Hospitals, hotels and food plants move linen, meals and waste on wheelless carts that staff now shift with hand trucks. They need a mobile robot that drives under a cart, lifts it off its feet, carries it to another room and sets it down, among people and without rails or floor work. It must turn on the spot, because many carts stand in dead-end bays. Floors are indoor, with lift sills and ramps, and the outside is wiped daily with disinfectant.

The maker is a sheet-metal and machining shop that sells through a catalogue. It can pay for a few small moulds and dies, but for no press tools or large moulds. One fitter builds each robot with hand tools and a hoist.

The carts and the charging dock exist already and cannot change.

| Need | Target or limit |
|---|---|
| Volume | 150 a year |
| Payload | 600 kg, centre up to 100 mm off the middle lengthwise and 0.8 m above the floor |
| Cart | 700 mm clear between legs, underside 300 mm above the floor |
| Robot length | 1400 mm at most |
| Lift | cart's feet 25 mm clear of the floor, within 8 s |
| Speed, loaded, level | 1.5 m/s |
| Ramp, loaded | 10% |
| Step | 15 mm |
| Stopping under a cart | within 15 mm |
| Running time | 6 h on a charge |
| Recharge | 1.5 h |
| Dock | 48 V battery, 30 A, two contacts 64 mm apart, 99 mm above the floor |
| Robot mass | 180 kg at most |
| Safety | ISO 3691-4 |
| Works cost | €18,000 at most |

**Design reasoning**

**What the cart and the ramp ask for**

The cart leaves a slot 700 wide and 300 high. I take 620 x 269, which leaves 40 on each side for steering error and 31 above. The plate must close those 31 mm and then raise the cart by 25, so the stroke is 60.

At the mass limit, robot and load weigh 780 kg. A 10% ramp pulls back with 780 x 9.81 x 0.0995 = 761 N. Rolling drag at 2% adds 153 N. That is 914 N at the floor.

**Keeping grip both empty and loaded**

Two driven wheels amidships turn the robot on the spot, and castors at the corners steady it. The question is how to press the drive wheels down.
- Rigid wheels hang free at the foot of a ramp.
- Sprung wheels need about 2.5 kN of spring to grip under load, but the empty robot weighs only 1.6 kN, so the springs would lift it off its castors.

So each drive wheel shares a rocking arm with the rear castor on its side. The pivot lies 215 behind the wheel and 225 ahead of the castor. The front castors are fixed to the frame, 655 ahead of the pivots. With a centred load the drive wheels, the front castors and the rear castors each carry about a third of the weight, so grip grows with the load. The arm swings 4° each way between rubber buffers, which is 15 mm at the wheel.

The arm is 15 mm S355 plate. In bending, its weakest section is where the tail meets the castor pad, 25 deep: 1.5 kN x 65 mm / 1,590 mm³ is about 60 MPa, against a yield of 355; fatigue at the pad's weld has to be worked out. The arm is hidden from the wiping, but its zinc plating has to be tested against splashes from wet floors.

**Wheel drives**

With 160 mm wheels the ramp asks 914 x 0.08 / 2 = 37 N m of each. A 1 kW servo motor gives 3.2 N m at 3000 rpm.
- A 10:1 gearbox falls short of that torque.
- A 20:1 gearbox gives only 1.26 m/s.
- 14:1 gives 40 N m rated, after losses in the gears, and 1.79 m/s.

Each motor brake holds 3.2 x 14 = 45 N m, or 1.1 kN at the floor for the pair, against 761 N on the ramp.

The wheel runs on a 25 mm axle in two 6005 bearings, 47 apart. With 1.5 kN on the tyre, the outer bearing takes 1.5 x 67 / 47 = 2.1 kN, about a third of its static rating.

**Lifting 600 kg in a flat body**

A scissor that folds this low starts with its arms about 10° up. It would need 6.3 kN / tan 10° = 36 kN of push, and would fill the middle of the robot. Four upright screws leave the middle to battery and electronics, and the worst carries about 2 kN with the load 100 mm off centre. I use 20 x 5 ball screws rated at 11 kN.

Four motors would keep the plate level electronically, but need four drives and four brakes. The cost limit decides for one 400 W motor with a 20:1 gearbox and one 06B chain round five equal sprockets. The screws need 6.3 kN x 5 mm / 2π = 5 N m together, so the chain pulls only about 0.22 kN. The motor could give far more than the lift needs, so its current is held to 6 A, which caps the force at 12 kN. At 12 mm/s the stroke takes 5 s.

Ball screws run back under load, so the motor's brake holds the plate. Each nut block also slides on a 20 mm post, which takes the side forces of braking. A slide under the gearmotor tightens the chain.

**A frame to resist disinfectant**

Painted steel chips at cart legs and then rusts under daily wiping. The frame and covers are stainless 304, laser cut, bent and welded, which needs no tooling at 150 a year. Two upright spines are halved into two cross members on a 4 mm floor. The spines are slotted from below, so that their upper edges, which the load stretches, stay whole.

Welding pulls the floor out of flat, and four screws on one chain must stand parallel. Each column therefore stands on a welded seat, and all four seats are faced, drilled and bored in one set-up afterwards.

The covers are 1.5 mm sheet, with decks of 3 mm on top. The lift plate is 8 mm aluminium, 540 x 1200, under a rubber mat. Bumpers are cut from one extruded rubber profile with small moulded corners, which stays within the tooling limit. Printed nylon serves the few odd shapes: antenna cups, laser inserts, lidar hood and contact block.

**Sills and steps**

Castor wheels of 75 mm fit the height but climb badly. Acetal shoes ahead of them slide up an edge at 18° and leave the wheels about 6 mm to climb.

**People, fingers and finding the cart**

One scanner cannot see past the body, so two safety scanners stand at opposite corners. Bumper strips and four stop buttons join them on a two-channel controller. A fixed skirt surrounds the lift, and a band hanging from the plate still overlaps it by 8 mm at full height. A switch edge on the skirt stops a sinking plate.

A lidar and depth cameras navigate. Two code cameras on the robot's centre, one looking up and one down, correct the last millimetres.

**Power and cables**

The battery holds 48 V x 30 Ah = 1,440 Wh. Copper contacts in the rear wall meet the dock. Cables pass the lift in a walled tray and in two ducts beside the battery. Motor cables loop to the rocking arms, and none rides on the lift.

**Building and servicing it**

The order is: frame, rocking arms, lift columns, gearmotor and chain, electrics, lift beams, both shells, wheels, battery, bumpers, decks, scanners, plate and mat. A wheel comes out through a side hatch once its sill is off. The breaker, brake release and charging socket lie in an open box in the rear wall, within reach on a dead robot. The battery is the awkward one: the mat and lift plate must come off first.

**Check against the brief**

- Payload: met at rest, to be tested on the move. About 130 kg of the robot rests on the pivots and front castors together with the load. A load 100 behind the middle and 0.8 m high then starts to lift the front at 9.81 x (600 x 115 + 130 x 215) / (600 x 705) = 2.2 m/s². With the motors' full peak of 77 N m a wheel the drives would reach 2.5, so the peak is held to 55, which gives 1.8.
- Volume: met as to tooling, which is one small extrusion die and small moulds for tyres and bumper corners. How many hours one fitter needs for each robot, and so how many fitters 150 a year take, has to be timed.
- Cart and length: met, 620 wide, 269 high and 1244 long over the bumpers.
- Turning on the spot: met, by running the two drive wheels against each other.
- Dock: spacing and height of the contacts met. Their faces lie 18 behind the bumper's, so the dock's reach is to be tested.
- Lift: met with the ball screws, 29 mm clear in 5 s. With the self-locking screws called for below, the time is still open.
- Speed: met, 1.79 m/s at rated motor speed.
- Ramp: torque not shown yet. 37 of 40 N m leaves under a tenth, and drag and gear losses are assumed, so both must be measured. A 16:1 gearbox would still give 1.57 m/s. With the load 100 ahead, the tyres need a friction of about 0.42. Wet ramps are to be tested.
- Step: missed from a standstill, to be tested with a run-up. Pushing the loaded front castors up takes about 1.6 kN, and 2.1 kN with the load 100 ahead, while the capped drives give 1.4 kN. The drive wheels stall there too: from a standstill, with the load 100 behind, 15 mm asks about 1.5 kN x 47 mm = 70 N m of each, over the 55 allowed, and a friction of 47 / 65 = 0.72. So the controls, not in the model yet, must take every sill with a run-up, at a speed still to be worked out, and back off for a new one after a stop there.
- Stopping within 15 mm: to be tested.
- Running time: to be tested. The battery allows 240 W on average over 6 h, but loaded at 1.5 m/s the drag alone takes 153 x 1.5 = 230 W, before losses and electronics. Non-stop loaded driving would miss the 6 h, so the buyer must state the share of driving, and the battery be sized for it.
- Recharge: to be tested. 30 A fills 30 Ah in an hour, plus the slow end of the charge.
- Mass: met, about 165 kg, added up from the parts.
- ISO 3691-4: missed, by the scanners' height and by the lift's chain (below); the rest is to be tested. The scanner windows begin 198 above the floor, so a 200 mm cylinder lying down may be found only by the bumper, and the brakes need about 0.75 m from 1.5 m/s. Both scanners must sit lower, so that they see that cylinder; how far has to be worked out, as deck and shell corners must clear their view, and a rear castor must still swing under the rear one.
- Disinfectant: to be tested on the polycarbonate lenses and on the 304, which chlorine can pit; if it does, 316L must replace it.
- Cost: not costed; parts and hours have to be priced before release. The single lift motor, the untooled sheet work and the bought drives serve it.

Two more weak spots remain. The lift brake acts through the chain, so a broken chain lets a loaded plate sink. Self-locking trapezoidal screws must replace the ball screws, and hold the load even when shaken; they rub more, so lift time, motor current, the force on the lower stops and wear have to be worked out again. If the lift is driven onto its lower stops at full force, the bearing caps bend slightly for good; an end switch stands before that, but it can fail, so the caps must be made thicker.

The model below still has the ball screws, the high scanners and the thin caps. The first two hold up any release, because people could be hurt.

design.py (build123d, millimetres) builds the pieces and their assembly, and ends with product, the parts list, where each made piece names the folder of its shop programs. Its other words: bodies: what moves as one, the first standing still; joins: how the copies of a body hold; joints: a tree, each at 0 in the pose drawn; stops: copies that meet at the end of a range; couples: gears, screws, belts and cables; rolls: how it runs on the floor; cables: drawn only; order: each copy with the way it comes from, and how far; show: about six seconds of the product at work; along: threaded on before the wire is fixed; carries: the load of its use; yearly: how many are made in a year; spec: the ratings, loads, sizes and flows of such a product; drives: what moves each axis; tools: tool points with their payload. Part 1 of 5:

FILE: design.py
"""Lift-top warehouse robot for 600 kg: differential drive on two rockers, and four chain-linked ball screws under the plate.

The front faces -y, the robot's left is +x, and the origin lies on the floor under the middle of the drive axle.
"""

import math

from build123d import *


# ---------------------------------------------------------------- shell
HALF_W, HALF_L = 297.5, 583  # outer faces of the walls
SKIN = 1.5  # sheet of walls, skirt and pockets; also its inside bend radius
SEAM = 0.5  # between neighbouring covers
EDGE_BREAK = 0.2  # brushed onto the cut edges of shells and ledges
CORNER_R = 12  # inside radius of the wall corners
SILL_Z, LEDGE_Z, STEP_Z, NOTCH_Z, DECK_Z = 51.5, 76, 122, 136.5, 181
DECK_T = 3
WALL_Z = DECK_Z - DECK_T
INNER_W, INNER_L = HALF_W - SKIN, HALF_L - SKIN
NOSE_Y, NOSE_R, NOSE_GAP = 625.5, 56.5, 66  # ledges: front face, inside corner radius, inner ends
TAIL_Y = 593.5  # rear face of the rear ledge, which carries the bumper out past the plate
LEDGE_END, LEDGE_IN = 548, 8  # where a ledge meets the side wall; how far its top runs on under the wall
STOP_CUT, SCAN_CUT, SCAN_NOTCH = 77, 54.5, 85  # how far the upper corners are cut back
HATCH_HALF, HATCH_Z, HATCH_GAP = 104, 171, 0.5
HATCH_LOW, HATCH_HIGH = [[(way * y, z) for way in (-1, 1) for y, z in row] for row in ([(99, 64)], [(99, 154.5), (32, 166)])]  # its screws
SILL_SCREW_Z, SIDE_SCREW_Y, END_SCREW_X = 60, (-443, -196, 196, 443), 119.5
LENS_Z, LENS_H, LENS_SIDE_Y, FRONT_LENS_X, LENS_GAP = 60, 10, 556, 224, 0.3
REAR_LENS_X, LIGHT_T = 268, 4
FLAP_X, FLAP_Z, FLAP_W, FLAP_H = -129.5, 121.8, 149, 59.6
FLAP_GAP, FLAP_NOTCH = 1, (29, 15)
HINGE_X, HINGE_L, HINGE_R, HINGE_LEAF, HINGE_OUT = (-51.5, 51.5), 25, 1.4, 0.8, 0.8
RIVET_PITCH, RIVET_DROP = 14, 6.5
HINGE_Y, HINGE_Z = -HALF_L - HINGE_OUT, FLAP_Z + FLAP_H / 2 - HINGE_R
FLAP_OPEN = 183  # the flap folds up flat against the edge of the deck
BOX_DEEP, BUTTON_X, SOCKET_X = 26, (-52, -18), 16  # service box behind the flap
SWITCH_BOX, SWITCH_BOX_Z = (190, 44, BOX_DEEP), 148  # open recess in the rear wall
INLET_X, RELEASE_X, BREAKER_X, FUSE_X = -74, -40, 10, 66  # in it, seen from behind: charging socket, brake release, main breaker, fuse
BREAKER, BREAKER_WINDOW, BREAKER_SCREWS = (64, 38, 48), (36, 22), [(x, y) for x in (-26, 26) for y in (-9.5, 9.5)]
READER_X, READER_Z, READER = 119, 119.5, (91, 64, 30)
CAMERA_Z, CAMERA, SIDE_CAMERA_Y = 162, (87, 21, 25), -205.5
ARCH_W, ARCH_Z, ARCH_R = 74, 112, 22
LASER_X, LASER_POCKET, LASER_L = 259, (29, 35, 20), 30
LASER_TIP, LASER_AIM = (0, 19, -4), (25, 35)  # in its pocket; degrees inward and down
STOP_Y, STOP_Z, STOP_POCKET, CORNER_STOP_Z = -298, 131, (66, 65, 26), 151.5
STOP_DEEP = 43  # its contacts behind the panel
SPEAKER_Y, SPEAKER_Z, SPEAKER_PITCH = -380.5, 96, 33
CUP_Y, CUP_Z, CUP, CUP_WALL = 250, 96, (160, 30, 14), 2.5  # recess of an antenna
AERIAL_X = 64  # its socket, ahead of the middle
CHARGE_Z, CHARGE_WINDOW, CHARGE_PAD, CHARGE_PAD_X, CHARGE_SCREW_X = 99, (130, 34), (50, 24, 8), 32, 74
DECK_SCREWS = [(way * 280.5, y) for way in (-1, 1) for y in (-128, -441)] + [(-201, -566), (127, -566)]
DECK_LUG_REACH, DECK_LUG_T = 15.5, 4  # from a wall to the thread of its lug; its thickness
PRINT_GAP = 0.4  # round a sintered piece in its window

# ---------------------------------------------------------------- skirt, plate and bumper
SKIRT_X, SKIRT_Y = 242, 508
SKIRT_TOP = 246
PINCH_EDGE, PINCH_LEG, PINCH_LEAD_Y = (7, 6), (4, 8), -400  # switch edge on the skirt, and its leg inside: width and height
PINCH_LEG_END = 25  # the leg is cut back at the straps
SKIRT_R = (23.5, 8.5, 8.5, 8.5)  # inside radii: the free corner, and the three at the scanner
SKIRT_NOTCH_X, SKIRT_NOTCH_Y = 121, 386
SEAM_SCREW_Y, SEAM_SLOT_Y, SEAM_Z = 5, 13, (203, 233.5)
STRAP_T = 5
GUARD_INSET, GUARD_H = 9.5, 78  # the finger guard that rises with the plate
GUARD_STRIP, GUARD_SCREWS = (300, 12, 5), [(-100, 0), (100, 0)]
PLATE_W, PLATE_L, PLATE_T, PLATE_Z, PLATE_R, PLATE_HOLE = 540, 1200, 8, 256, 8, 68
PLATE_RECESS = (11, 3.2)  # for the screw heads under the mat
MAT_T, MAT_INSET = 5, 3
PANE_D, PANE_T = 92, 2  # under the hole in the plate
BUMPER_Z, BUMPER_H, BUMPER_T, BUMPER_GAP = 40.5, 21, 14, 9
BUMPER_WALL, BUMPER_RIB, BUMPER_LIP = 2, 3, 1.5
STRIP_W, STRIP_T, STRIP_END = 10, 3, 3  # room for the switch strip, and how far it stops short of a bumper's end

# ---------------------------------------------------------------- sensors
SCANNER_IN, SCANNER_Z = 95, 143.5  # its axis from the sharp corner; its underside
SCANNER_W, SCANNER_FRONT, SCANNER_BACK = 104, 42, 65
SCANNER_SCREWS = [(-15, 13), (25, 13)]  # along and up its side
SCANNER_LID_SCREWS = [(x, y) for x in (-46, 46) for y in (-36, 59)]
CRADLE_T, CRADLE_Z, CRADLE_BACK, CRADLE_OPENING = 3, 137, 40, (124, 68)  # the deck's opening: its width, and its end behind the scanner's axis
CRADLE_ROOM = 0.3  # on each side of the scanner, until its screws draw the flanks in
CRADLE_W = SCANNER_W + 2 * (CRADLE_ROOM + CRADLE_T)
CRADLE_TOP, CRADLE_END, CRADLE_EAR = 173, 100, 27  # its ears under the deck
CRADLE_PILLARS, CRADLE_JACKS = [(0, -25)], [(-38, 88), (38, 88)]
JACK_D, JACK_PITCH, JACK_L = 8, 1, 10  # hollow levelling screws in the deck
LIDAR_Y, LIDAR_Z, LIDAR_W = -588, 50.5, 60
RISER_W, RISER_L, RISER_R, RISER_BORE, RISER_SCREWS = 104, 60, 4, 9.5, [(-44, -9), (44, -9)]
LIDAR_SCREWS = [(x, y) for x in (-18, 18) for y in (-24, 24)]

# ---------------------------------------------------------------- frame
FLOOR_Z, FLOOR_T = 30, 4
FLOOR_TOP = FLOOR_Z + FLOOR_T
SPINE_X, WEB_T, SPINE_END, WEB_TOP = 85, 4, 540, 125
WEB_X = SPINE_X + WEB_T
CROSS_Y, REAR_CROSS_Y, CROSS_T = 95, 234, 6  # front faces of the two cross members
RIB_Y, RIB_TOP, RIB_LOW, REAR_CROSS_LOW = (-238, 364), 100, 57, 63
MOTOR_ARCH = (60, 106)  # in the rear cross member, over the lift motor: half width and top
RAIL_T, RAIL_END, RAIL_TOP, RAIL_LOW = 5, 540, 68, 51
RAIL_X = INNER_W - RAIL_T
BAY_X, BAY_Y, BAY_HALF, BAY_TOP = 92, (-90, 80), 90, 158  # a wheel's bay in the floor, and its doorway in the side rail
MOTOR_BAY = (180, -135)  # the bay runs on under the wheel's motor, to this x and y
SILL_T, SILL_EAR_Z, SILL_SEAT = 8, 77, (32, 50)
SILL_X = INNER_W - SILL_T
TIE_HOLE, SPINE_TIES, TRAY_TIES = 5, (-500, -400, -200, -100, 0, 200, 300), range(-50, 51, 20)  # for cable ties
LUG_T, LUG_X = 8, (164, 260)  # middles of the pivot lugs
BRIDGE_T, BRIDGE_SPAN, BRIDGE_END = 5, 148, 256

# ---------------------------------------------------------------- wheels and rockers
WHEEL_D, WHEEL_W, WHEEL_X = 160, 50, 229  # x of the inner face
AXLE_Z = WHEEL_D / 2
TREAD, HUB_RECESS, HUB_WEB, WHEEL_WASHER = 8, 23, 22, (40, 6)
MOTOR_TILT, WHEEL_RATIO = 10, 14
GEARBOX_X, GEARBOX_W, GEARBOX_SIDE, GEARBOX_NECK = 95, 80, 84, 77
HOUSING_X, HOUSING_L, HOUSING_D, HOUSING_PILOT, HOUSING_BORE, HOUSING_PCD = GEARBOX_X + GEARBOX_W, 75, 80, 56, 41, 68
WHEEL_BEARING, BEARING_AT = (25, 47, 12), (6, 53)  # 6005, and where the two begin in the housing
AXLE_X, AXLE_DRIVE_D, AXLE_COLLAR_D, AXLE_THREAD = 110, 20, 30, 16
DRIVE_KEY, HUB_KEY = (6, 6, 32, 3.5), (8, 7, 20, 4)  # DIN 6885: width, height, length, depth in the shaft
DRIVE_KEY_X, HUB_KEY_X = 140, 262.5
ARM_X, ARM_T, ARM_HOLE_D = 205, 15, 8
ARM_HOLES = [(-78, 88), (85, 98), (290, 100), (365, 113)]  # it is screwed down by these for machining, and hung by them for plating
# The body stands on the front castors and these pivots, which leaves the drive wheels a third of the weight. 600 kg may lie up to 260 behind the middle at rest;
# centred and 0.93 m high, it bears 3.1 m/s2, more than drives or brakes give. At the foot of a 10 % ramp the tail stays 5 clear, and the buffers meet before it grounds.
PIVOT_Y, PIVOT_Z, SWING = 215, 95, 4
PIN_D, PIN_HOLE, PIN_X, PIN_L, KEEPER_T, KEEPER_SCREWS = 20, 20.03, 158, 116, 3, [(-11, -17), (11, -17)]
TUBE_D, TUBE_HOLE, TUBE_BORE, BUSH_L, BUSH_FLANGE = 35, 35.2, 23, 16.5, 1.5
TUBE_L = LUG_X[1] - LUG_X[0] - LUG_T - 2 * BUSH_FLANGE - 1
BUFFER_Y, BUFFER_H, BUFFER_THREAD = (-108, 345), 20, 8
CASTOR_Y, CASTOR_H, CASTOR_D, CASTOR_TRAIL = 440, 100, 75, 22
CASTOR_PLATE, CASTOR_SCREWS, CASTOR_T, PAD_T = (100, 85), [(x, y) for x in (-40, 40) for y in (-30, 30)], 8, 8
CASTOR_LEG, SHOE_T, SHOE_TOP, SHOE_GAP = 12, 15, 42, 2.5  # the shoes lie on both sides of the leg, that far ahead of the wheels
SHOE_TOE, SHOE_SLOPE, SHOE_SCREWS, SHOE_HOLE = (-62, 22.5), 18, [(-46, 32), (-28, 27)], 6.1  # from the swivel's axis and above the floor; degrees
SHOE_HEEL_Y, SHOE_HEEL_R = -7, 3  # a blunt, round heel

# ---------------------------------------------------------------- lift
STROKE, OVERRUN, LEAD = 60, 1, 5
SCREW_X, SCREW_Y, POST_OFFSET = 160, 325, 60
FOOT_BACK, FOOT_L, FOOT_W, FOOT_H = 30, 110, 55, 77
SEAT_T, SOCKET_BORE = 4, 38  # the faced seat under a foot; the way through floor, seat and foot for the lock nut's socket
FOOT_Z = FLOOR_TOP + SEAT_T
FOOT_TOP = FOOT_Z + FOOT_H
FOOT_SCREWS = [(x, y) for x in (-21, 71) for y in (-19, 19)]
CAP_T, CAP_SCREWS = 4, [(x, y) for x in (-24, 24) for y in (-22, 22)]
LIFT_BEARING, COLLAR_H = (15, 35, 11), 5.8  # 7202
PAIR_H, PAIR_TOP = 2 * LIFT_BEARING[2], FOOT_TOP + 0.2  # the two bearings stand proud, so that the cap clamps them
PITCH, TEETH, ROLLER, TOOTH_W, SPROCKET_L = 9.525, 15, 6.35, 5.3, 25  # 06B-1
CHAIN_PIN, LINK_CLIP = (3.28, 13.5), 3.3  # ISO 606: the chain's pins, and what the connecting link adds on its clip's side, which is up
LINK_AT = 86  # with the lift down that link lies just past the rear left sprocket, so that no stroke takes it round the driving one
PITCH_R = PITCH / 2 / math.sin(math.pi / TEETH)
SPROCKET_Z = PAIR_TOP + COLLAR_H
SHOULDER_Z = SPROCKET_Z + SPROCKET_L
CHAIN_Z = SHOULDER_Z - TOOTH_W / 2
LIFT_KEY = (5, 5, 20, 3)
SCREW_D, THREAD_L, NUT_HOLE = 20, 108, 36.5
NUT_D, NUT_L, NUT_FLANGE, NUT_PCD, NUT_ANGLES = 36, 42, (58, 44, 10), 47, (0, 45, 135, 180, 225, 315)  # DIN 69051 form B
BLOCK_Z, BLOCK_H, BLOCK_W, BLOCK_BACK, BLOCK_L, BLOCK_R = 162, 34, 76, 43, 131, 8
BLOCK_RECESS, BLOCK_SEAT, NUT_THREAD = (60, 15), (26, 20), 12  # for the nut's flange; for the guide bush; for the nut's screws
BEAM_BOLTS = [(x, y) for x in (-35, 80) for y in (-16, 16)]
POST_D, POST_HOLE, POST_TOP = 20, 20.02, BLOCK_Z + BLOCK_SEAT[1] + STROKE + OVERRUN
SLEEVE_H, STOP_WASHER_T = BLOCK_Z - 3 - OVERRUN - FOOT_TOP, 6
BEAM_W, BEAM_T, BEAM_LIP, BEAM_HALF, BEAM_Z = 68, 3, 23, 372, BLOCK_Z + BLOCK_H
LIP_SCREWS = [(x, y) for x in (-50, 50) for y in (-330, -110, 110, 330)]
DRIVE_Y, LIFT_RATIO = 183, 20  # the driving sprocket, where a new chain is taut
SLIDE_T, SLIDE_W, SLIDE_FRONT, SLIDE_BACK, DRAW_Z = 5, 112, 58, 61, 57
SLIDE_SCREWS = [(x, y) for x in (-45, 45) for y in (-22, 48)]
SLIDE_TRAVEL = (-20, 2)  # forward it takes up 33 of chain, which is more than the two links that a worn one is shortened by
GUIDE_X, GUIDE_T, GUIDE_Z, GUIDE_H, GUIDE_HALF = 186, 15, 126, 32, 312  # the chain's guides
GUIDE_GROOVE, GUIDE_NOTCH, GUIDE_PILLAR_Y, GUIDE_SEAT = (18, 9.2), 50, 150, 5  # groove's width and depth; half the notch over the axle; the screws' seat above the underside
GROOVE_Z = CHAIN_Z + LINK_CLIP / 2  # the groove's middle: it passes the pins and the connecting link
REDUCER_W, REDUCER_H, REDUCER_NECK, REDUCER_AXIS, REDUCER_PITCH = 62, 78, 63, 34, 48
FLAG_Y, FLAG_Z, FLAG_THREAD, FLAG_HEAD, SWITCH_GAP = 9, 8, 14, 8, 2  # a screw's head on the front right nut block is the flag of both end switches
SWITCH_Z = (BLOCK_Z + FLAG_Z - 4, BLOCK_Z + FLAG_Z + STROKE + 4)  # each sees it only in the last 2.5 before its own end
SWITCH_X, SWITCH_Y = -SCREW_X - FLAG_Y, -SCREW_Y - BLOCK_BACK - FLAG_HEAD - SWITCH_GAP  # their faces
SWITCH_OUT, POST_T = 9, 4

# ---------------------------------------------------------------- electrics
BATTERY_Y, BATTERY, BATTERY_LEDGE = -195, (168, 250, 205), (15, 22)
RETAINER_T, RETAINER_SCREWS = 3, [(-60, 18), (60, 18)]
FOAM, FOAM_GAP = (150, 8, 3), 2  # the strip under a retainer, and what it is squeezed to
GANTRY_HALF, GANTRY_H, GANTRY_T, GANTRY_W, GANTRY_SCREW_X, CODE_EAR = 57, 107, 3, 50, 70, 19
TRAY_Z, TRAY_T, TRAY_HALF, TRAY_Y = 155, 3, 119, (36, 490)
TRAY_WALL, TRAY_RIM, TRAY_NOTCH = 80, 18, (60, 462)  # walls beside the lift, and behind it; half width and start of the notch for the rear cables
TRAY_WINDOW, TRAY_SLOT = (207, 178), (56, 20)  # in each wall, for the cables that go down
DUCT, DUCT_T, DUCT_Y, DUCT_Z, DUCT_SCREW_Y = (30, 30, 400), 2, -170, 197, (-120, 120)  # a cable duct on each side of the battery
HORN_W = 24  # the spines' horns, which carry the ducts
TRAY_TOP = TRAY_Z + TRAY_T
TRAY_PILLARS = [(x, y) for x in (-72, 72) for y in (48, 478)]
PILLAR_D = 14
SERVO_AT, SERVO, SERVO_EAR = [(50, 130), (-50, 130), (-50, 300)], (84, 116, 30), 63
BOARD_AT, BOARD, BOARD_R, BOARD_T, BOARD_HOLES, STANDOFF_H = (50, 290), (84, 120), 3, 1.6, [(x, y) for x in (-37, 37) for y in (-55, 55)], 7
DIN_Y, DIN_L, DIN_SCREW_X, MODULE_W, PRECHARGE_W, SAFETY_W = 415, 224, 80, 36, 18, 90  # modules of 18, DIN 43880
CONTACTOR_X, PRECHARGE_X, SAFETY_X = (-70, -34, 2), -97, 65  # the plate's guard passes 4 beside the precharge relay
COMPUTER_AT, COMPUTER, COMPUTER_EARS = (0, -455), (150, 120, 55), [(x, y) for x in (-55, 55) for y in (-67, 67)]
CONVERTER_AT, CONVERTER, CONVERTER_EARS = [(-31, 445), (31, 445)], (56, 100, 35), [(0, -57), (0, 57)]
RADIO_AT, RADIO, RADIO_EARS = (0, 545), (100, 44, 32), [(-57, 0), (57, 0)]
RELAY_AT, RELAY, RELAY_EARS = (124, 168), (56, 90, 35), [(0, -52), (0, 52)]
STANDBY_AT, STANDBY = (165, 548), (100, 44, 70)  # it has the radio's ears
GYRO_AT, GYRO, GYRO_EARS = (0, 55), (36, 30, 14), [(-25, 0), (25, 0)]
EAR_T = 3
SERVO_SOCKETS = [(x, y) for y in (-46, 46) for x in (-30, -14, 10, 26)][:6]  # plus, minus, bus in and out, torque-off in and out
COMPUTER_SOCKETS = [(x, y) for y in (-50, 50) for x in range(-60, 61, 20)]
CONVERTER_SOCKETS = [(-14, -41), (14, -41), (-14, 41), (14, 41)]
RADIO_SOCKETS = [(x, -10) for x in (-40, -12, 12, 40)]
RELAY_SOCKETS = [(x, y) for x in (-14, 14) for y in (-30, 0, 30)][:5]
STANDBY_SOCKETS = [(-30, -10), (0, -10)]
BOARD_SOCKETS = [(x, first + 12 * k) for x, first in ((-33, -18), (33, -30)) for k in range(6)]

# ---------------------------------------------------------------- fasteners
CLEAR = {2: 2.1, 3: 3.4, 4: 4.5, 5: 5.5, 6: 6.6, 8: 9}
THREAD_PITCH = {3: 0.5, 4: 0.7, 5: 0.8, 6: 1, 8: 1.25}
BLIND, CAP_THREAD = 14, 10  # depth of the blind threads M6 and M4
SUNK_HEAD = 2.24  # ISO 10642: head over thread diameter
WELD_NUT = {5: (9, 4, 7), 8: (14, 6.5, 10.5)}  # DIN 929: across flats, height, hole in the sheet
WASHER_T = 1  # ISO 7089 M5

SIDES = (1, -1)  # left, right
LOW = (Align.CENTER, Align.CENTER, Align.MIN)
HIGH = (Align.CENTER, Align.CENTER, Align.MAX)
UP, DOWN = (0, 0, 1), (0, 0, -1)
FLIP = Rot(180, 0, 0)
HALF_TURNS = [Rot(0, 0, 0), Rot(0, 0, 180)]


# ================================================================ drawing aids
def bent(points, thick, radii):
    """Section of a bent sheet that lies to the left of the line through points; radii are the inside radii of its bends."""
    line = [Vector(*p) for p in points]
    ways = [(b - a).normalized() for a, b in zip(line, line[1:])]
    lefts = [Vector(-w.Y, w.X) for w in ways]
    other = [p + (m + n) * (thick / (1 + m.dot(n))) for p, m, n in zip(line, lefts[:1] + lefts, lefts + lefts[-1:])]
    radii = radii if isinstance(radii, (list, tuple)) else [radii] * (len(line) - 2)
    with BuildSketch() as section:
        Polygon(*line, *other[::-1], align=None)
        for p, q, a, b, r in zip(line[1:], other[1:], ways, ways[1:], radii):
            inner, outer = (q, p) if a.cross(b).Z > 0 else (p, q)
            fillet(section.vertices().sort_by_distance(inner)[0], r)
            fillet(section.vertices().sort_by_distance(outer)[0], r + thick)
    return section.sketch


def outline(points):
    """A flat outline; a third number rounds that corner."""
    if sum(a[0] * b[1] - b[0] * a[1] for a, b in zip(points, points[1:] + points[:1])) < 0:
        points = points[::-1]
    with BuildSketch() as flat:
        Polygon(*[p[:2] for p in points], align=None)
        for x, y, *r in points:
            if r:
                fillet(flat.vertices().sort_by_distance((x, y, 0))[0], r[0])
    return flat.sketch


def turned(profile):
    """A round body about z from its half section of (radius, z) points."""
    with BuildPart() as body:
        revolve(Plane.XZ * outline(profile), Axis.Z)
    return body.part


def ring(outer, inner, high, edge=0):
    with BuildPart() as body:
        Cylinder(outer / 2, high, align=LOW)
        Hole(inner / 2)
        if edge:
            chamfer(body.edges().filter_by(GeomType.CIRCLE), edge)
    return body.part


def span(xs, ys, zs, mode=Mode.SUBTRACT):
    """Cuts away, or adds, the box between those limits."""
    with Locations(tuple(sum(limits) / 2 for limits in (xs, ys, zs))):
        Box(*(abs(b - a) for a, b in (xs, ys, zs)), mode=mode)


def tapped(d, deep):
    """A blind thread at each present location, with its core hole three pitches deeper."""
    Cylinder(d / 2, deep, align=HIGH, mode=Mode.SUBTRACT)
    Cylinder(round(d - THREAD_PITCH[d], 1) / 2, deep + 3 * THREAD_PITCH[d], align=HIGH, mode=Mode.SUBTRACT)


def sunk(d, deep):
    """A countersunk hole for an ISO 10642 screw at each present location."""
    CounterSinkHole(CLEAR[d] / 2, SUNK_HEAD * d / 2, deep, counter_sink_angle=90)


def break_edges(piece, size):
    """Chamfers the cut edges on both faces of a thin sheet piece, but for those under screw heads."""
    if size:
        cut_faces = [face for face in piece.faces() if any(abs(edge.length - SKIN) < 0.001 for edge in face.edges()) and face.area < SKIN * face.outer_wire().length / 2]
        edges = {edge for face in cut_faces for edge in face.edges()}
        chamfer([edge for edge in piece.edges() if edge in edges and abs(edge.length - SKIN) > 0.001 and not (edge.is_closed and edge.radius > CLEAR[5] / 2)], size)


def raised(points, z):
    return [(x, y, z) for x, y in points]


def square(pitch):
    return [(x * pitch / 2, y * pitch / 2) for x in (-1, 1) for y in (-1, 1)]


def around(pcd, count):
    return [(pcd / 2 * math.cos(2 * math.pi * k / count), pcd / 2 * math.sin(2 * math.pi * k / count)) for k in range(count)]


def facing(origin, z_dir, x_dir=None):
    return Plane(origin=origin, x_dir=x_dir, z_dir=z_dir).location


def on_wall(origin, out):
    """z out of a wall, y up."""
    return facing(origin, (*out, 0), (-out[1], out[0], 0))


def front(x, z, y=HALF_L):
    return on_wall((x, -y, z), (0, -1))


def rear(x, z, y=HALF_L):
    return on_wall((x, y, z), (0, 1))


def flank(side, y, z, x=HALF_W):
    return on_wall((side * x, y, z), (side, 0))


def corner(sx, sy):
    """On the floor under a sharp corner of the shell, y along the diagonal inward."""
    return facing((sx * HALF_W, sy * HALF_L, 0), UP, (-sy, sx, 0))


def lengthwise(x):
    """A plate that stands along the robot: its x is the robot's y, its y is up."""
    return facing((x, 0, 0), (1, 0, 0), (0, 1, 0))


def crosswise(side, y):
    """A plate that stands across the robot: its x points to that side, its y is up."""
    return facing((0, y, 0), (0, -side, 0), (side, 0, 0))


def spots(places, points, z=0, turn=Rot(0, 0, 0)):
    """Those points in each of those places."""
    return [place * Pos(x, y, z) * turn for place in places for x, y in points]


# ================================================================ places
ORIGIN = [Pos(0, 0, 0)]
TILT = math.radians(MOTOR_TILT)
AXLES = [facing((0, 0, AXLE_Z), (s, 0, 0), (0, -math.cos(TILT), math.sin(TILT))) for s in SIDES]  # z outward, x along the motor
WHEEL_MOTORS = [facing((s * (GEARBOX_X + GEARBOX_W / 2), -GEARBOX_NECK * math.cos(TILT), AXLE_Z + GEARBOX_NECK * math.sin(TILT)), (0, math.cos(TILT), -math.sin(TILT)), (-1, 0, 0)) for s in SIDES]
LIFT_DRIVE = Pos(0, DRIVE_Y, FLOOR_TOP + SLIDE_T)
LIFT_MOTOR = LIFT_DRIVE * facing((0, REDUCER_NECK, REDUCER_AXIS), (0, -1, 0), UP)
PIVOTS = [flank(s, PIVOT_Y, PIVOT_Z, 0) for s in SIDES]
CASTORS = [Pos(s * ARM_X, y, CASTOR_H) for y in (-CASTOR_Y, CASTOR_Y) for s in SIDES]
BUFFERS = [(s * ARM_X, y) for s in SIDES for y in BUFFER_Y]
COLUMN_AT = [(SCREW_X, -SCREW_Y), (SCREW_X, SCREW_Y), (-SCREW_X, SCREW_Y), (-SCREW_X, -SCREW_Y)]
COLUMNS = [facing((x, y, 0), UP, (0, -y, 0)) for x, y in COLUMN_AT]  # x toward the guide post
POSTS = spots(COLUMNS, [(POST_OFFSET, 0)])
BEAMS = [Pos(s * SCREW_X, 0, BEAM_Z) for s in SIDES]
STOP_CORNERS, SCAN_CORNERS = [corner(-1, -1), corner(1, 1)], [corner(1, -1), corner(-1, 1)]
SCANNERS = spots(SCAN_CORNERS, [(0, SCANNER_IN)])
STOP_PANEL = (STOP_CUT + SKIN) / math.sqrt(2) - SKIN  # its face from the sharp corner
STOPS = [c * front(0, CORNER_STOP_Z, -STOP_PANEL) for c in STOP_CORNERS] + [flank(s, STOP_Y, STOP_Z, INNER_W - STOP_POCKET[2]) for s in SIDES]
CAMERAS = [front(0, CAMERA_Z)] + [flank(s, SIDE_CAMERA_Y, CAMERA_Z) for s in SIDES]
CUPS = [flank(1, CUP_Y, CUP_Z), flank(-1, CUP_Y, CUP_Z) * Rot(0, 0, 180)]
SPEAKER = flank(1, SPEAKER_Y, SPEAKER_Z, INNER_W) * FLIP
SERVICE = front(FLAP_X, FLAP_Z, INNER_L - BOX_DEEP)
SWITCHES = rear(0, SWITCH_BOX_Z, INNER_L - BOX_DEEP)
HINGES = [front(FLAP_X + x, HINGE_Z, -HINGE_Y) for x in HINGE_X]
LASER_POCKETS = [front(s * LASER_X, LEDGE_Z, INNER_L) for s in SIDES]
RETAINERS = [Pos(0, BATTERY_Y, FLOOR_TOP) * turn * Pos(0, BATTERY[1] / 2 + BATTERY_LEDGE[0], 0) for turn in HALF_TURNS]
DECK_LUGS = [turn * facing((x, y, WALL_Z), UP, (0, 1, 0) if abs(y) > SKIRT_Y else (-x, 0, 0)) for turn in HALF_TURNS for x, y in DECK_SCREWS]
GUARD_REACH = GUARD_INSET + SKIN + GUARD_STRIP[1] / 2
GUARD_STRIPS = [turn * facing((x, y, PLATE_Z), UP, way) for turn in HALF_TURNS for x, y, way in
                ((GUARD_REACH - SKIRT_X, -280, (0, 1, 0)), (-55, GUARD_REACH - SKIRT_Y, (1, 0, 0)), (SKIRT_X - GUARD_REACH, -200, (0, 1, 0)))]
PLATE_SCREWS = spots(BEAMS, LIP_SCREWS) + spots(GUARD_STRIPS, GUARD_SCREWS)
GUIDE_PILLARS = spots(ORIGIN, [(s * GUIDE_X, way * GUIDE_PILLAR_Y) for s in SIDES for way in (-1, 1)])
PILLAR_FEET = spots(SCANNERS, CRADLE_PILLARS) + GUIDE_PILLARS + spots(ORIGIN, TRAY_PILLARS)
FLOOR_SUNK = spots(COLUMNS, FOOT_SCREWS) + POSTS + PILLAR_FEET + spots(ORIGIN, BUFFERS)
FLOOR_M5 = spots(RETAINERS, RETAINER_SCREWS) + spots([Pos(0, LIDAR_Y)], RISER_SCREWS)
CASE_EARS = (spots([Pos(*COMPUTER_AT)], COMPUTER_EARS) + spots([Pos(*at) for at in CONVERTER_AT], CONVERTER_EARS)
             + spots([Pos(*RADIO_AT), Pos(*STANDBY_AT)], RADIO_EARS) + spots([Pos(*GYRO_AT)], GYRO_EARS) + spots([Pos(*RELAY_AT)], RELAY_EARS))
GANTRY_FEET = spots(ORIGIN, [(s * GANTRY_SCREW_X, 0) for s in SIDES])
SERVO_EARS = spots([Pos(*at) for at in SERVO_AT], [(0, -SERVO_EAR), (0, SERVO_EAR)])
DIN_EARS = spots(ORIGIN, [(s * DIN_SCREW_X, DIN_Y) for s in SIDES])
BOARD_POSTS = spots([Pos(*BOARD_AT)], BOARD_HOLES)


def plan(places):
    """Where those places lie, seen from above."""
    return [(p.position.X, p.position.Y) for p in places]


def laser_place(side):
    """A line laser's window in its pocket; z along the beam. Its fan stands upright, and what clears the ledge draws a line on the floor from 0.3 m ahead."""
    inward, down = map(math.radians, LASER_AIM)
    return facing(LASER_TIP, (-side * math.sin(inward) * math.cos(down), -math.sin(down), math.cos(inward) * math.cos(down)))


# The chain passes the sprockets in this order: (centre, 1 if it runs round anticlockwise).
CHAIN_WHEELS = [(COLUMN_AT[0], 1), (COLUMN_AT[1], 1), ((0, DRIVE_Y), -1), (COLUMN_AT[2], 1), (COLUMN_AT[3], 1)]


def chain_runs():
    """For each sprocket, the angles at which the chain meets and leaves it, and the straight run that follows."""
    heads, runs = [], []
    for (a, way), (b, next_way) in zip(CHAIN_WHEELS, CHAIN_WHEELS[1:] + CHAIN_WHEELS[:1]):
        lean = math.asin((way - next_way) * PITCH_R / math.dist(a, b))
        heads.append(math.atan2(b[1] - a[1], b[0] - a[0]) + lean)
        runs.append(math.dist(a, b) * math.cos(lean))
    meets = [heads[k - 1] - way * math.pi / 2 for k, (_, way) in enumerate(CHAIN_WHEELS)]
    wraps = [way * (way * (heads[k] - heads[k - 1]) % math.tau) for k, (_, way) in enumerate(CHAIN_WHEELS)]
    return [(meet, meet + wrap, run) for meet, wrap, run in zip(meets, wraps, runs)]


def chain_rollers():
    """The middle of every roller, and for each sprocket the degrees at which one lies in it."""
    step, runs = math.tau / TEETH, chain_runs()
    length = sum(abs(leave - meet) / step + run / PITCH for meet, leave, run in runs)
    stretch, rollers, phases, s = length / round(length), [], [], 0.25
    for ((x, y), way), (meet, leave, run) in zip(CHAIN_WHEELS, runs):
        wrap = abs(leave - meet) / step
        phases.append(math.degrees(meet + way * step * s))
        while s < wrap + run / PITCH:
            angle, on = meet + way * step * min(s, wrap), way * max(s - wrap, 0) * PITCH
            rollers.append((x + PITCH_R * math.cos(angle) - on * math.sin(angle), y + PITCH_R * math.sin(angle) + on * math.cos(angle)))
            s += stretch
        s -= wrap + run / PITCH
    return rollers, phases


ROLLERS, PHASES = chain_rollers()
SPINDLES = [Pos(*at) * Rot(0, 0, phase) for (at, _), phase in zip(CHAIN_WHEELS, PHASES)]
DRIVE_SPINDLE = SPINDLES.pop(2)


# ================================================================ shell
def shell_wall(end):
    """A U of wall round the front (-1) or the rear (1), with the hatch openings and its upper corners cut back."""
    line = [(end * HALF_W, end * SEAM / 2), (end * HALF_W, end * HALF_L), (-end * HALF_W, end * HALF_L), (-end * HALF_W, end * SEAM / 2)]
    with BuildPart() as wall:
        extrude(Plane.XY.offset(SILL_Z) * bent(line, SKIN, CORNER_R), WALL_Z - SILL_Z, UP)
        for side, back, z in ((end, STOP_CUT, STEP_Z - SKIN), (-end, SCAN_CUT, STEP_Z - SKIN), (-end, SCAN_NOTCH, NOTCH_Z)):
            span((side * (HALF_W - back), side * (HALF_W + 1)), (end * (HALF_L - back), end * (HALF_L + 1)), (z, DECK_Z))
        with BuildSketch(Plane.YZ):
            RectangleRounded(2 * (HATCH_HALF + HATCH_GAP), 2 * (HATCH_Z + HATCH_GAP), 5)
            with Locations([(y, SILL_SCREW_Z) for y in SIDE_SCREW_Y]):
                Circle(CLEAR[5] / 2 + 0.25)
        extrude(amount=HALF_W + 1, both=True, mode=Mode.SUBTRACT)
    return wall.part


def make_front_shell(edge=EDGE_BREAK):
    with BuildPart() as shell:
        add(shell_wall(-1))
        for side in SIDES:  # the ledges take the place of the lower corners
            span((side * NOSE_GAP, side * (HALF_W + 1)), (-HALF_L - 1, -LEDGE_END), (0, LEDGE_Z))
        with BuildSketch(Plane.XZ.offset(HALF_L)):
            with Locations((FLAP_X, FLAP_Z)):
                Rectangle(FLAP_W, FLAP_H)
            with Locations((READER_X, READER_Z)):
                RectangleRounded(*READER[:2], 4)
            with Locations((0, CAMERA_Z)):
                SlotOverall(*CAMERA[:2])
            RectangleRounded(ARCH_W, 2 * ARCH_Z, ARCH_R)
            with Locations([(side * LASER_X, 0) for side in SIDES]):
                RectangleRounded(LASER_POCKET[0], 2 * (LEDGE_Z + LASER_POCKET[1]), 2)
        extrude(amount=-SKIN, mode=Mode.SUBTRACT)
        with BuildSketch(Plane.YZ):  # the same on the right side
            with Locations((STOP_Y, STOP_Z)):
                Rectangle(*STOP_POCKET[:2])
            with Locations((SIDE_CAMERA_Y, CAMERA_Z)):
                SlotOverall(*CAMERA[:2])
        extrude(amount=HALF_W + 1, both=True, mode=Mode.SUBTRACT)
        with BuildSketch(Plane.YZ.offset(HALF_W)):  # sound holes
            with Locations((SPEAKER_Y, SPEAKER_Z)):
                Circle(1.25)
                with PolarLocations(7, 8, 22.5):
                    Circle(1.25)
                with PolarLocations(13, 8):
                    Circle(1.25)
        extrude(amount=-SKIN, mode=Mode.SUBTRACT)
        break_edges(shell, edge)
    return shell.part


def make_rear_shell(edge=EDGE_BREAK):
    with BuildPart() as shell:
        add(shell_wall(1))
        span((-HALF_W - 1, HALF_W + 1), (LEDGE_END, HALF_L + 1), (0, LEDGE_Z))  # the ledge takes the place of the lower end
        with BuildSketch(Plane.YZ):
            with Locations((CUP_Y, CUP_Z)):
                RectangleRounded(*CUP[:2], 12)
        extrude(amount=HALF_W + 1, both=True, mode=Mode.SUBTRACT)
        with BuildSketch(Plane.XZ.offset(-HALF_L)):
            with Locations((0, CHARGE_Z)):
                RectangleRounded(*CHARGE_WINDOW, 5)
            with Locations([(side * CHARGE_SCREW_X, CHARGE_Z) for side in SIDES]):
                Circle(CLEAR[5] / 2 + 0.25)
            with Locations((0, SWITCH_BOX_Z)):
                Rectangle(*SWITCH_BOX[:2])
        extrude(amount=SKIN, mode=Mode.SUBTRACT)
        break_edges(shell, edge)
    return shell.part


def make_left_ledge_band(edge=EDGE_BREAK):
    line = [(NOSE_GAP, -HALF_L), (NOSE_GAP, -NOSE_Y), (HALF_W, -NOSE_Y), (HALF_W, -LEDGE_END)]
    with BuildPart() as band:
        extrude(Plane.XY.offset(SILL_Z) * bent(line, SKIN, (SKIN, NOSE_R)), LEDGE_Z - SKIN - SILL_Z, UP)
        span((FRONT_LENS_X, HALF_W + 1), (-NOSE_Y - 1, -LENS_SIDE_Y), (LENS_Z - LENS_H / 2, LENS_Z + LENS_H / 2))
        with Locations(front(END_SCREW_X, SILL_SCREW_Z, NOSE_Y)):
            Hole(CLEAR[5] / 2 + 0.25, SKIN)
        break_edges(band, edge)
    return band.part


def make_right_ledge_band(edge=EDGE_BREAK):
    with BuildPart() as band:
        add(make_left_ledge_band(edge))
        mirror(about=Plane.YZ, mode=Mode.REPLACE)
    return band.part


def make_ledge_top(edge=EDGE_BREAK):
    """It runs on under the wall, and is the floor of the laser pocket."""
    pocket = LASER_X - LASER_POCKET[0] / 2 - 5
    with BuildPart() as top:
        extrude(outline([(NOSE_GAP, -NOSE_Y, 2 * SKIN), (HALF_W, -NOSE_Y, NOSE_R + SKIN), (HALF_W, -LEDGE_END), (pocket, -LEDGE_END), (pocket, LEDGE_IN - HALF_L, 3), (NOSE_GAP, LEDGE_IN - HALF_L)]), SKIN / 2, both=True)
        break_edges(top, edge)
    return top.part


def make_rear_ledge_band(edge=EDGE_BREAK):
    line = [(HALF_W, LEDGE_END), (HALF_W, TAIL_Y), (-HALF_W, TAIL_Y), (-HALF_W, LEDGE_END)]
    with BuildPart() as band:
        extrude(Plane.XY.offset(SILL_Z) * bent(line, SKIN, CORNER_R), LEDGE_Z - SKIN - SILL_Z, UP)
        for side in SIDES:
            span((side * REAR_LENS_X, side * (HALF_W + 1)), (LENS_SIDE_Y, TAIL_Y + 1), (LENS_Z - LENS_H / 2, LENS_Z + LENS_H / 2))
        with Locations([rear(side * END_SCREW_X, SILL_SCREW_Z, TAIL_Y) for side in SIDES]):
            Hole(CLEAR[5] / 2 + 0.25, SKIN)
        break_edges(band, edge)
    return band.part


def make_rear_ledge_top(edge=EDGE_BREAK):
    half = [(HALF_W - LEDGE_IN, HALF_L - LEDGE_IN, 6), (HALF_W - LEDGE_IN, LEDGE_END), (HALF_W, LEDGE_END), (HALF_W, TAIL_Y, CORNER_R + SKIN)]
    with BuildPart() as top:
        extrude(outline(half + [(-x, *rest) for x, *rest in half[::-1]]), -SKIN)
        break_edges(top, edge)
    return top.part


def corner_piece(back, top):
    """The slanted wall across a cut-back corner, and the step that is bent out from its foot."""
    deep = (back + SKIN) / math.sqrt(2)
    half = deep - 2 * SKIN
    with BuildPart() as piece:
        extrude(Plane.YZ * bent([(0, STEP_Z - SKIN), (deep, STEP_Z - SKIN), (deep, top)], SKIN, SKIN), half, both=True)
        extrude(outline([(0, 0, CORNER_R + SKIN), (half, half), (half, deep + 1), (-half, deep + 1), (-half, half)]), DECK_Z, mode=Mode.INTERSECT)
    return piece.part


def make_stop_corner():
    with BuildPart() as piece:
        add(corner_piece(STOP_CUT, WALL_Z))
        with Locations(front(0, CORNER_STOP_Z, -STOP_PANEL)):
            Hole(22.3 / 2, SKIN)  # IEC 60947-5-1 panel hole
    return piece.part


def make_scanner_corner():
    with BuildPart() as piece:
        add(corner_piece(SCAN_CUT, NOTCH_Z))
    return piece.part


def pan(wide, high, deep):
    """A folded box of those inner sizes, open toward +z, its floor's face at z = 0."""
    with BuildPart() as box:
        for plane, a, b in ((Plane.XZ, wide / 2, high / 2), (Plane.YZ, high / 2, wide / 2)):
            extrude(plane * bent([(-a - SKIN, deep), (-a - SKIN, -SKIN), (a + SKIN, -SKIN), (a + SKIN, deep)], SKIN, SKIN), b - 2 * SKIN, both=True)
            with BuildSketch(plane):  # above the corner reliefs the walls close up
                with Locations([(way * (a + SKIN / 2), deep) for way in SIDES]):
                    Rectangle(SKIN, deep - 2 * SKIN, align=(Align.CENTER, Align.MAX))
            extrude(amount=b - 0.2, both=True)
    return box.part


def make_stop_pocket():
    with BuildPart() as pocket:
        add(pan(*STOP_POCKET))
        Hole(22.3 / 2)  # IEC 60947-5-1 panel hole
    return pocket.part


def make_service_box():
    with BuildPart() as box:
        add(pan(FLAP_W, FLAP_H, BOX_DEEP))
        with Locations([(x, 0) for x in BUTTON_X]):
            Hole(19.2 / 2)
        with Locations((SOCKET_X, 0)):
            Hole(16.2 / 2)
    return box.part


def make_switch_box():
    """What must be reached on a dead robot, or under a cart, lies in here."""
    with BuildPart() as box:
        add(pan(*SWITCH_BOX))
        with BuildSketch():
            with Locations((RELEASE_X, 0), (INLET_X, 0)):
                Circle(19.2 / 2)
            with Locations((FUSE_X, 0)):
                Circle(16.2 / 2)
            with Locations((BREAKER_X, 0)):
                RectangleRounded(BREAKER_WINDOW[0] + 1, BREAKER_WINDOW[1] + 1, 1)
                with Locations(BREAKER_SCREWS):
                    Circle(CLEAR[3] / 2)
        extrude(amount=-SKIN, mode=Mode.SUBTRACT)
    return box.part


def sensor_bracket(size, high, holes):
    """A stirrup that is welded behind a window; z = 0 is the wall's outer face."""
    half, deep = size[0] / 2 + 4, size[2] + SKIN
    with BuildPart() as bracket:
        extrude(Plane.XZ * bent([(-half, -SKIN), (-half, -deep), (half, -deep), (half, -SKIN)], SKIN, SKIN), high / 2, both=True)
        with Locations(holes):
            Hole(CLEAR[4] / 2)
    return bracket.part


SENSOR_SCREWS = [(-22.5, 0), (22.5, 0)]


def make_camera_bracket():
    with BuildPart() as bracket:
        add(sensor_bracket(CAMERA, 18, SENSOR_SCREWS))
        Hole(6)  # for the plug
    return bracket.part


def make_reader_bracket():
    with BuildPart() as bracket:
        add(sensor_bracket(READER, 40, SENSOR_SCREWS))
        Hole(8)  # for the plug
    return bracket.part


def make_lug():
    """A tapped tab under the deck, welded by its edge to a wall."""
    with BuildPart() as lug:
        extrude(outline([(-DECK_LUG_REACH, -12), (8, -12, 5), (8, 12, 5), (-DECK_LUG_REACH, 12)]), -DECK_LUG_T)
        Hole(4 / 2)
    return lug.part


def make_hatch():
    with BuildPart() as hatch:
        extrude(outline([(-HATCH_HALF, SILL_Z), (HATCH_HALF, SILL_Z), (HATCH_HALF, HATCH_Z, 5), (-HATCH_HALF, HATCH_Z, 5)]), -SKIN)
        with Locations(HATCH_LOW + HATCH_HIGH):
            Hole(CLEAR[5] / 2 + 0.25)
    return hatch.part


RIVETS = [(-RIVET_PITCH / 2, -RIVET_DROP), (RIVET_PITCH / 2, -RIVET_DROP)]


def make_flap():
    half, foot, top = FLAP_W / 2 - FLAP_GAP, FLAP_GAP - FLAP_H / 2, FLAP_H / 2 - 2 * HINGE_R - 0.2
    notch, notch_top = FLAP_NOTCH[0] / 2, foot + FLAP_NOTCH[1]
    with BuildPart() as flap:
        extrude(outline([(-half, foot, 5), (-notch, foot, 1), (-notch, notch_top, 2), (notch, notch_top, 2), (notch, foot, 1), (half, foot, 5), (half, top, 2), (-half, top, 2)]), -SKIN)
        with Locations([(x + u, HINGE_Z - FLAP_Z + v) for x in HINGE_X for u, v in RIVETS]):
            Hole(CLEAR[2] / 2)
    return flap.part


def skirt_line(inset, gap=SEAM / 2):
    """Half of the skirt in plan, from the right side round the front and the scanner's notch to the left side."""
    x, y, notch_x, notch_y = SKIRT_X - inset, SKIRT_Y - inset, SKIRT_NOTCH_X - inset, SKIRT_NOTCH_Y - inset
    return [(-x, -gap), (-x, -y), (notch_x, -y), (notch_x, -notch_y), (x, -notch_y), (x, -gap)]


def make_deck():
    line = skirt_line(SKIN)
    inner = [line[0], *[(*at, r) for at, r in zip(line[1:], (*SKIRT_R[:2], SKIRT_R[2] + SKIN, SKIRT_R[3]))], line[-1]][::-1]
    outer = [(-HALF_W, -SEAM / 2), (-HALF_W, STOP_CUT - HALF_L), (STOP_CUT - HALF_W, -HALF_L), (HALF_W, -HALF_L), (HALF_W, -SEAM / 2)]
    with BuildPart() as deck:
        with BuildSketch():
            add(outline(outer + inner))
            with Locations(SCAN_CORNERS[0]):
                RectangleRounded(CRADLE_OPENING[0], 2 * (SCANNER_IN + CRADLE_OPENING[1]), 5, mode=Mode.SUBTRACT)
            with Locations(plan(spots(SCANNERS[:1], CRADLE_JACKS))):
                Circle(JACK_D / 2, mode=Mode.SUBTRACT)
        extrude(amount=-DECK_T)
        with Locations(DECK_SCREWS):
            CounterSinkHole(5 / 2, SUNK_HEAD * 4 / 2, counter_sink_angle=90)
    return deck.part


def make_skirt():
    with BuildPart() as skirt:
        extrude(bent(skirt_line(0), SKIN, SKIRT_R), SKIRT_TOP - DECK_Z, UP)
        with BuildSketch(Plane.YZ.offset(SKIRT_X)):  # plug welds of the strap
            with Locations([(-SEAM_SLOT_Y, z - DECK_Z) for z in SEAM_Z]):
                SlotOverall(10, 4, rotation=90)
        extrude(amount=-SKIN, mode=Mode.SUBTRACT)
        with Locations([flank(-1, -SEAM_SCREW_Y, z - DECK_Z, SKIRT_X) for z in SEAM_Z]):
            Hole(CLEAR[5] / 2 + 0.25, SKIN)
    return skirt.part


def make_skirt_strap():
    """Joins the halves of the skirt from inside."""
    with BuildPart() as strap:
        with BuildSketch():
            with Locations((-4, sum(SEAM_Z) / 2)):
                RectangleRounded(36, 48, 3)
            with Locations([(SEAM_SCREW_Y, z) for z in SEAM_Z]):
                Circle(5 / 2, mode=Mode.SUBTRACT)
        extrude(amount=-STRAP_T)
    return strap.part


def make_lift_plate():
    with BuildPart() as plate:
        with BuildSketch():
            RectangleRounded(PLATE_W, PLATE_L, PLATE_R)
            Circle(PLATE_HOLE / 2, mode=Mode.SUBTRACT)
        extrude(amount=PLATE_T)
        with Locations(raised(plan(PLATE_SCREWS), PLATE_T)):  # wide holes, so that the plate doesn't strain the four guides; the heads lie under the mat
            CounterBoreHole(CLEAR[6] / 2, PLATE_RECESS[0] / 2, PLATE_RECESS[1])
    return plate.part


def make_mat():
    with BuildPart() as mat:
        with BuildSketch():
            RectangleRounded(PLATE_W - 2 * MAT_INSET, PLATE_L - 2 * MAT_INSET, PLATE_R - MAT_INSET)
            Circle(PLATE_HOLE / 2, mode=Mode.SUBTRACT)
        extrude(amount=MAT_T)
    return mat.part


def make_camera_window():
    with BuildPart() as window:
        Cylinder(PANE_D / 2, PANE_T, align=HIGH)
    return window.part


def corner_strip(nose, end_x, inset, beyond, thick, radius, high):
    """A strip round the left corner of an end that lies nose from the middle; it goes beyond the lens slot at both ends."""
    line = [(end_x - beyond, inset - nose), (HALF_W - inset, inset - nose), (HALF_W - inset, beyond - LENS_SIDE_Y)]
    with BuildPart() as strip:
        extrude(bent(line, thick, radius), high / 2, both=True)
    return strip.part


def make_front_lens():
    return corner_strip(NOSE_Y, FRONT_LENS_X, 0, -LENS_GAP, SKIN, NOSE_R, LENS_H - 2 * LENS_GAP)


def make_rear_lens():
    return corner_strip(TAIL_Y, REAR_LENS_X, 0, -LENS_GAP, SKIN, CORNER_R, LENS_H - 2 * LENS_GAP)

def make_front_light():
    return corner_strip(NOSE_Y, FRONT_LENS_X, SKIN, 5, LIGHT_T, NOSE_R - LIGHT_T, LENS_H + 5)


def make_rear_light():
    return corner_strip(TAIL_Y, REAR_LENS_X, SKIN, 5, LIGHT_T, CORNER_R - LIGHT_T, LENS_H + 5)


def bumper_outline(inset=0):
    """A D, x out from the rail."""
    r = BUMPER_H / 2
    with BuildSketch() as section:
        with Locations((BUMPER_T - r, 0)):
            Circle(r - inset)
            Rectangle(r, 2 * (r - inset), align=(Align.MAX, Align.CENTER))
        Rectangle(BUMPER_H, 2 * BUMPER_H, align=(Align.MAX, Align.CENTER), mode=Mode.SUBTRACT)
    return section.sketch


def bumper_section():
    """A thin rubber wall with two lips for the glue. Its rib stands on the switch strip, so that a push reaches the strip first and then folds the rib over."""
    with BuildSketch() as hollow:
        add(bumper_outline(BUMPER_WALL))
        Rectangle(2 * BUMPER_LIP, BUMPER_H, mode=Mode.SUBTRACT)
        Rectangle(2 * BUMPER_LIP, STRIP_W + 1)
        with Locations((STRIP_T, 0)):
            Rectangle(BUMPER_T, BUMPER_RIB, align=(Align.MIN, Align.CENTER), mode=Mode.SUBTRACT)
    with BuildSketch() as section:
        add(bumper_outline())
        add(hollow.sketch, mode=Mode.SUBTRACT)
        fillet(section.vertices().sort_by_distance((BUMPER_T - BUMPER_WALL, 0, 0)).filter_by(lambda corner: abs(abs(corner.Y) - BUMPER_RIB / 2) < 0.01)[:2], 1)  # the rib's root
    return section.sketch


def bumper_length(length):
    with BuildPart() as bumper:
        extrude(bumper_section(), length / 2, both=True)
    return bumper.part


def bumper_corner(radius, section):
    """A quarter turn, symmetric about +x."""
    with BuildPart() as bumper:
        revolve(Rot(0, 0, -45) * Plane.XZ.location * Pos(radius, 0) * section, Axis.Z, 90)
    return bumper.part


RAIL_NOSE, RAIL_TAIL, SILL_HALF = NOSE_Y - SKIN, TAIL_Y - SKIN, HATCH_HALF - HATCH_GAP
FRONT_RUN, REAR_RUN = (NOSE_R - RAIL_NOSE, -HATCH_HALF - BUMPER_GAP), (HATCH_HALF, RAIL_TAIL - CORNER_R)  # the straight side lengths


def make_front_bumper():
    return bumper_length(2 * (INNER_W - NOSE_R))


def make_rear_bumper():
    return bumper_length(2 * (INNER_W - CORNER_R))


def make_front_side_bumper():
    return bumper_length(FRONT_RUN[1] - FRONT_RUN[0])


def make_rear_side_bumper():
    return bumper_length(REAR_RUN[1] - REAR_RUN[0])


def make_sill_bumper():
    """It butts against the rear length, and comes off with the sill."""
    return bumper_length(2 * SILL_HALF)


def make_front_bumper_corner():
    return bumper_corner(NOSE_R, bumper_section())


def make_rear_bumper_corner():
    return bumper_corner(CORNER_R, bumper_section())


STRIP_SIZE = (STRIP_T - 0.1, STRIP_W - 0.6)


def switch_strip(end, nose, radius, stop):
    line = [(-end * INNER_W, stop), (-end * INNER_W, end * nose), (end * INNER_W, end * nose), (end * INNER_W, stop)]
    with BuildPart() as strip:
        extrude(bent(line, STRIP_SIZE[0], radius), STRIP_SIZE[1] / 2, both=True)
    return strip.part


def make_front_switch_strip():
    return switch_strip(-1, RAIL_NOSE, NOSE_R, FRONT_RUN[1] - STRIP_END)


def make_rear_switch_strip():
    return switch_strip(1, RAIL_TAIL, CORNER_R, REAR_RUN[0] + STRIP_END)


def make_sill_switch_strip():
    with BuildPart() as strip:
        Box(*STRIP_SIZE, 2 * (SILL_HALF - STRIP_END), align=(Align.MIN, Align.CENTER, Align.CENTER))
    return strip.part


def make_pinch_strip():
    """Covers the skirt's edge and all but 2.5 of the slot behind it. A finger under the sinking plate trips it, and the lift stops within 1."""
    with BuildPart() as strip:
        for inset, gap, (wide, high), way in ((0, SEAM / 2, PINCH_EDGE, UP), (SKIN, PINCH_LEG_END, PINCH_LEG, DOWN)):
            radii = [r + inset if k == 2 else r + SKIN - inset - wide for k, r in enumerate(SKIRT_R)]
            extrude(bent(skirt_line(inset, gap), wide, radii), high, way)
    return strip.part


def make_antenna_cup():
    wide, high, deep = CUP
    with BuildPart() as cup:
        with BuildSketch(Plane.XY.offset(0.5)):
            RectangleRounded(wide - 2 * PRINT_GAP, high - 2 * PRINT_GAP, 12 - PRINT_GAP)
        extrude(amount=-deep - CUP_WALL - 0.5)
        with BuildSketch(Plane.XY.offset(-SKIN)):  # flange, bonded behind the wall
            RectangleRounded(wide + 14, high + 14, 15)
        extrude(amount=-CUP_WALL)
        with BuildSketch(Plane.XY.offset(0.5)):
            RectangleRounded(wide - 9, high - 9, 8)
        extrude(amount=-deep - 0.5, mode=Mode.SUBTRACT)
        with Locations((-AERIAL_X, 0)):
            Hole(CLEAR[6] / 2)
    return cup.part


def laser_insert(side):
    wide, high, deep = LASER_POCKET
    with BuildPart() as insert:
        Box(wide + 6, high + 7, deep + 4, align=(Align.CENTER, Align.MIN, Align.MAX))
        with BuildSketch():
            RectangleRounded(wide, 2 * high, 2)
        extrude(amount=-deep, mode=Mode.SUBTRACT)
        with Locations(laser_place(side) * Pos(0, 0, -7)):
            Cylinder(9, 26, align=HIGH)
        Box(wide + 6, high + 7, deep + 4, align=(Align.CENTER, Align.MIN, Align.MAX), mode=Mode.INTERSECT)
        with Locations(laser_place(side)):
            Cylinder(6.2, 50, align=HIGH, mode=Mode.SUBTRACT)
    return insert.part


def make_left_laser_insert():
    return laser_insert(1)


def make_right_laser_insert():
    return laser_insert(-1)


def make_lidar_hood():
    """Closes the arch behind the lidar; z = 0 is the wall's inner face, y = 0 its lower edge."""
    high = ARCH_Z - SILL_Z
    with BuildPart() as hood:
        for more, deep in ((9, 2.5), (2.5, 29)):
            extrude(outline([(-ARCH_W / 2 - more, 0), (ARCH_W / 2 + more, 0), (ARCH_W / 2 + more, high + more, ARCH_R + more), (-ARCH_W / 2 - more, high + more, ARCH_R + more)]), -deep)
        with BuildSketch():
            RectangleRounded(ARCH_W, 2 * high, ARCH_R)
        extrude(amount=-26.5, mode=Mode.SUBTRACT)
        with BuildSketch():  # for the plug
            SlotOverall(38, 16, rotation=90)
        extrude(amount=-30, mode=Mode.SUBTRACT)
    return hood.part


CONTACT_BACK, CONTACT_FACE, CONTACT_SEAT = -SKIN - 8, 3, -3
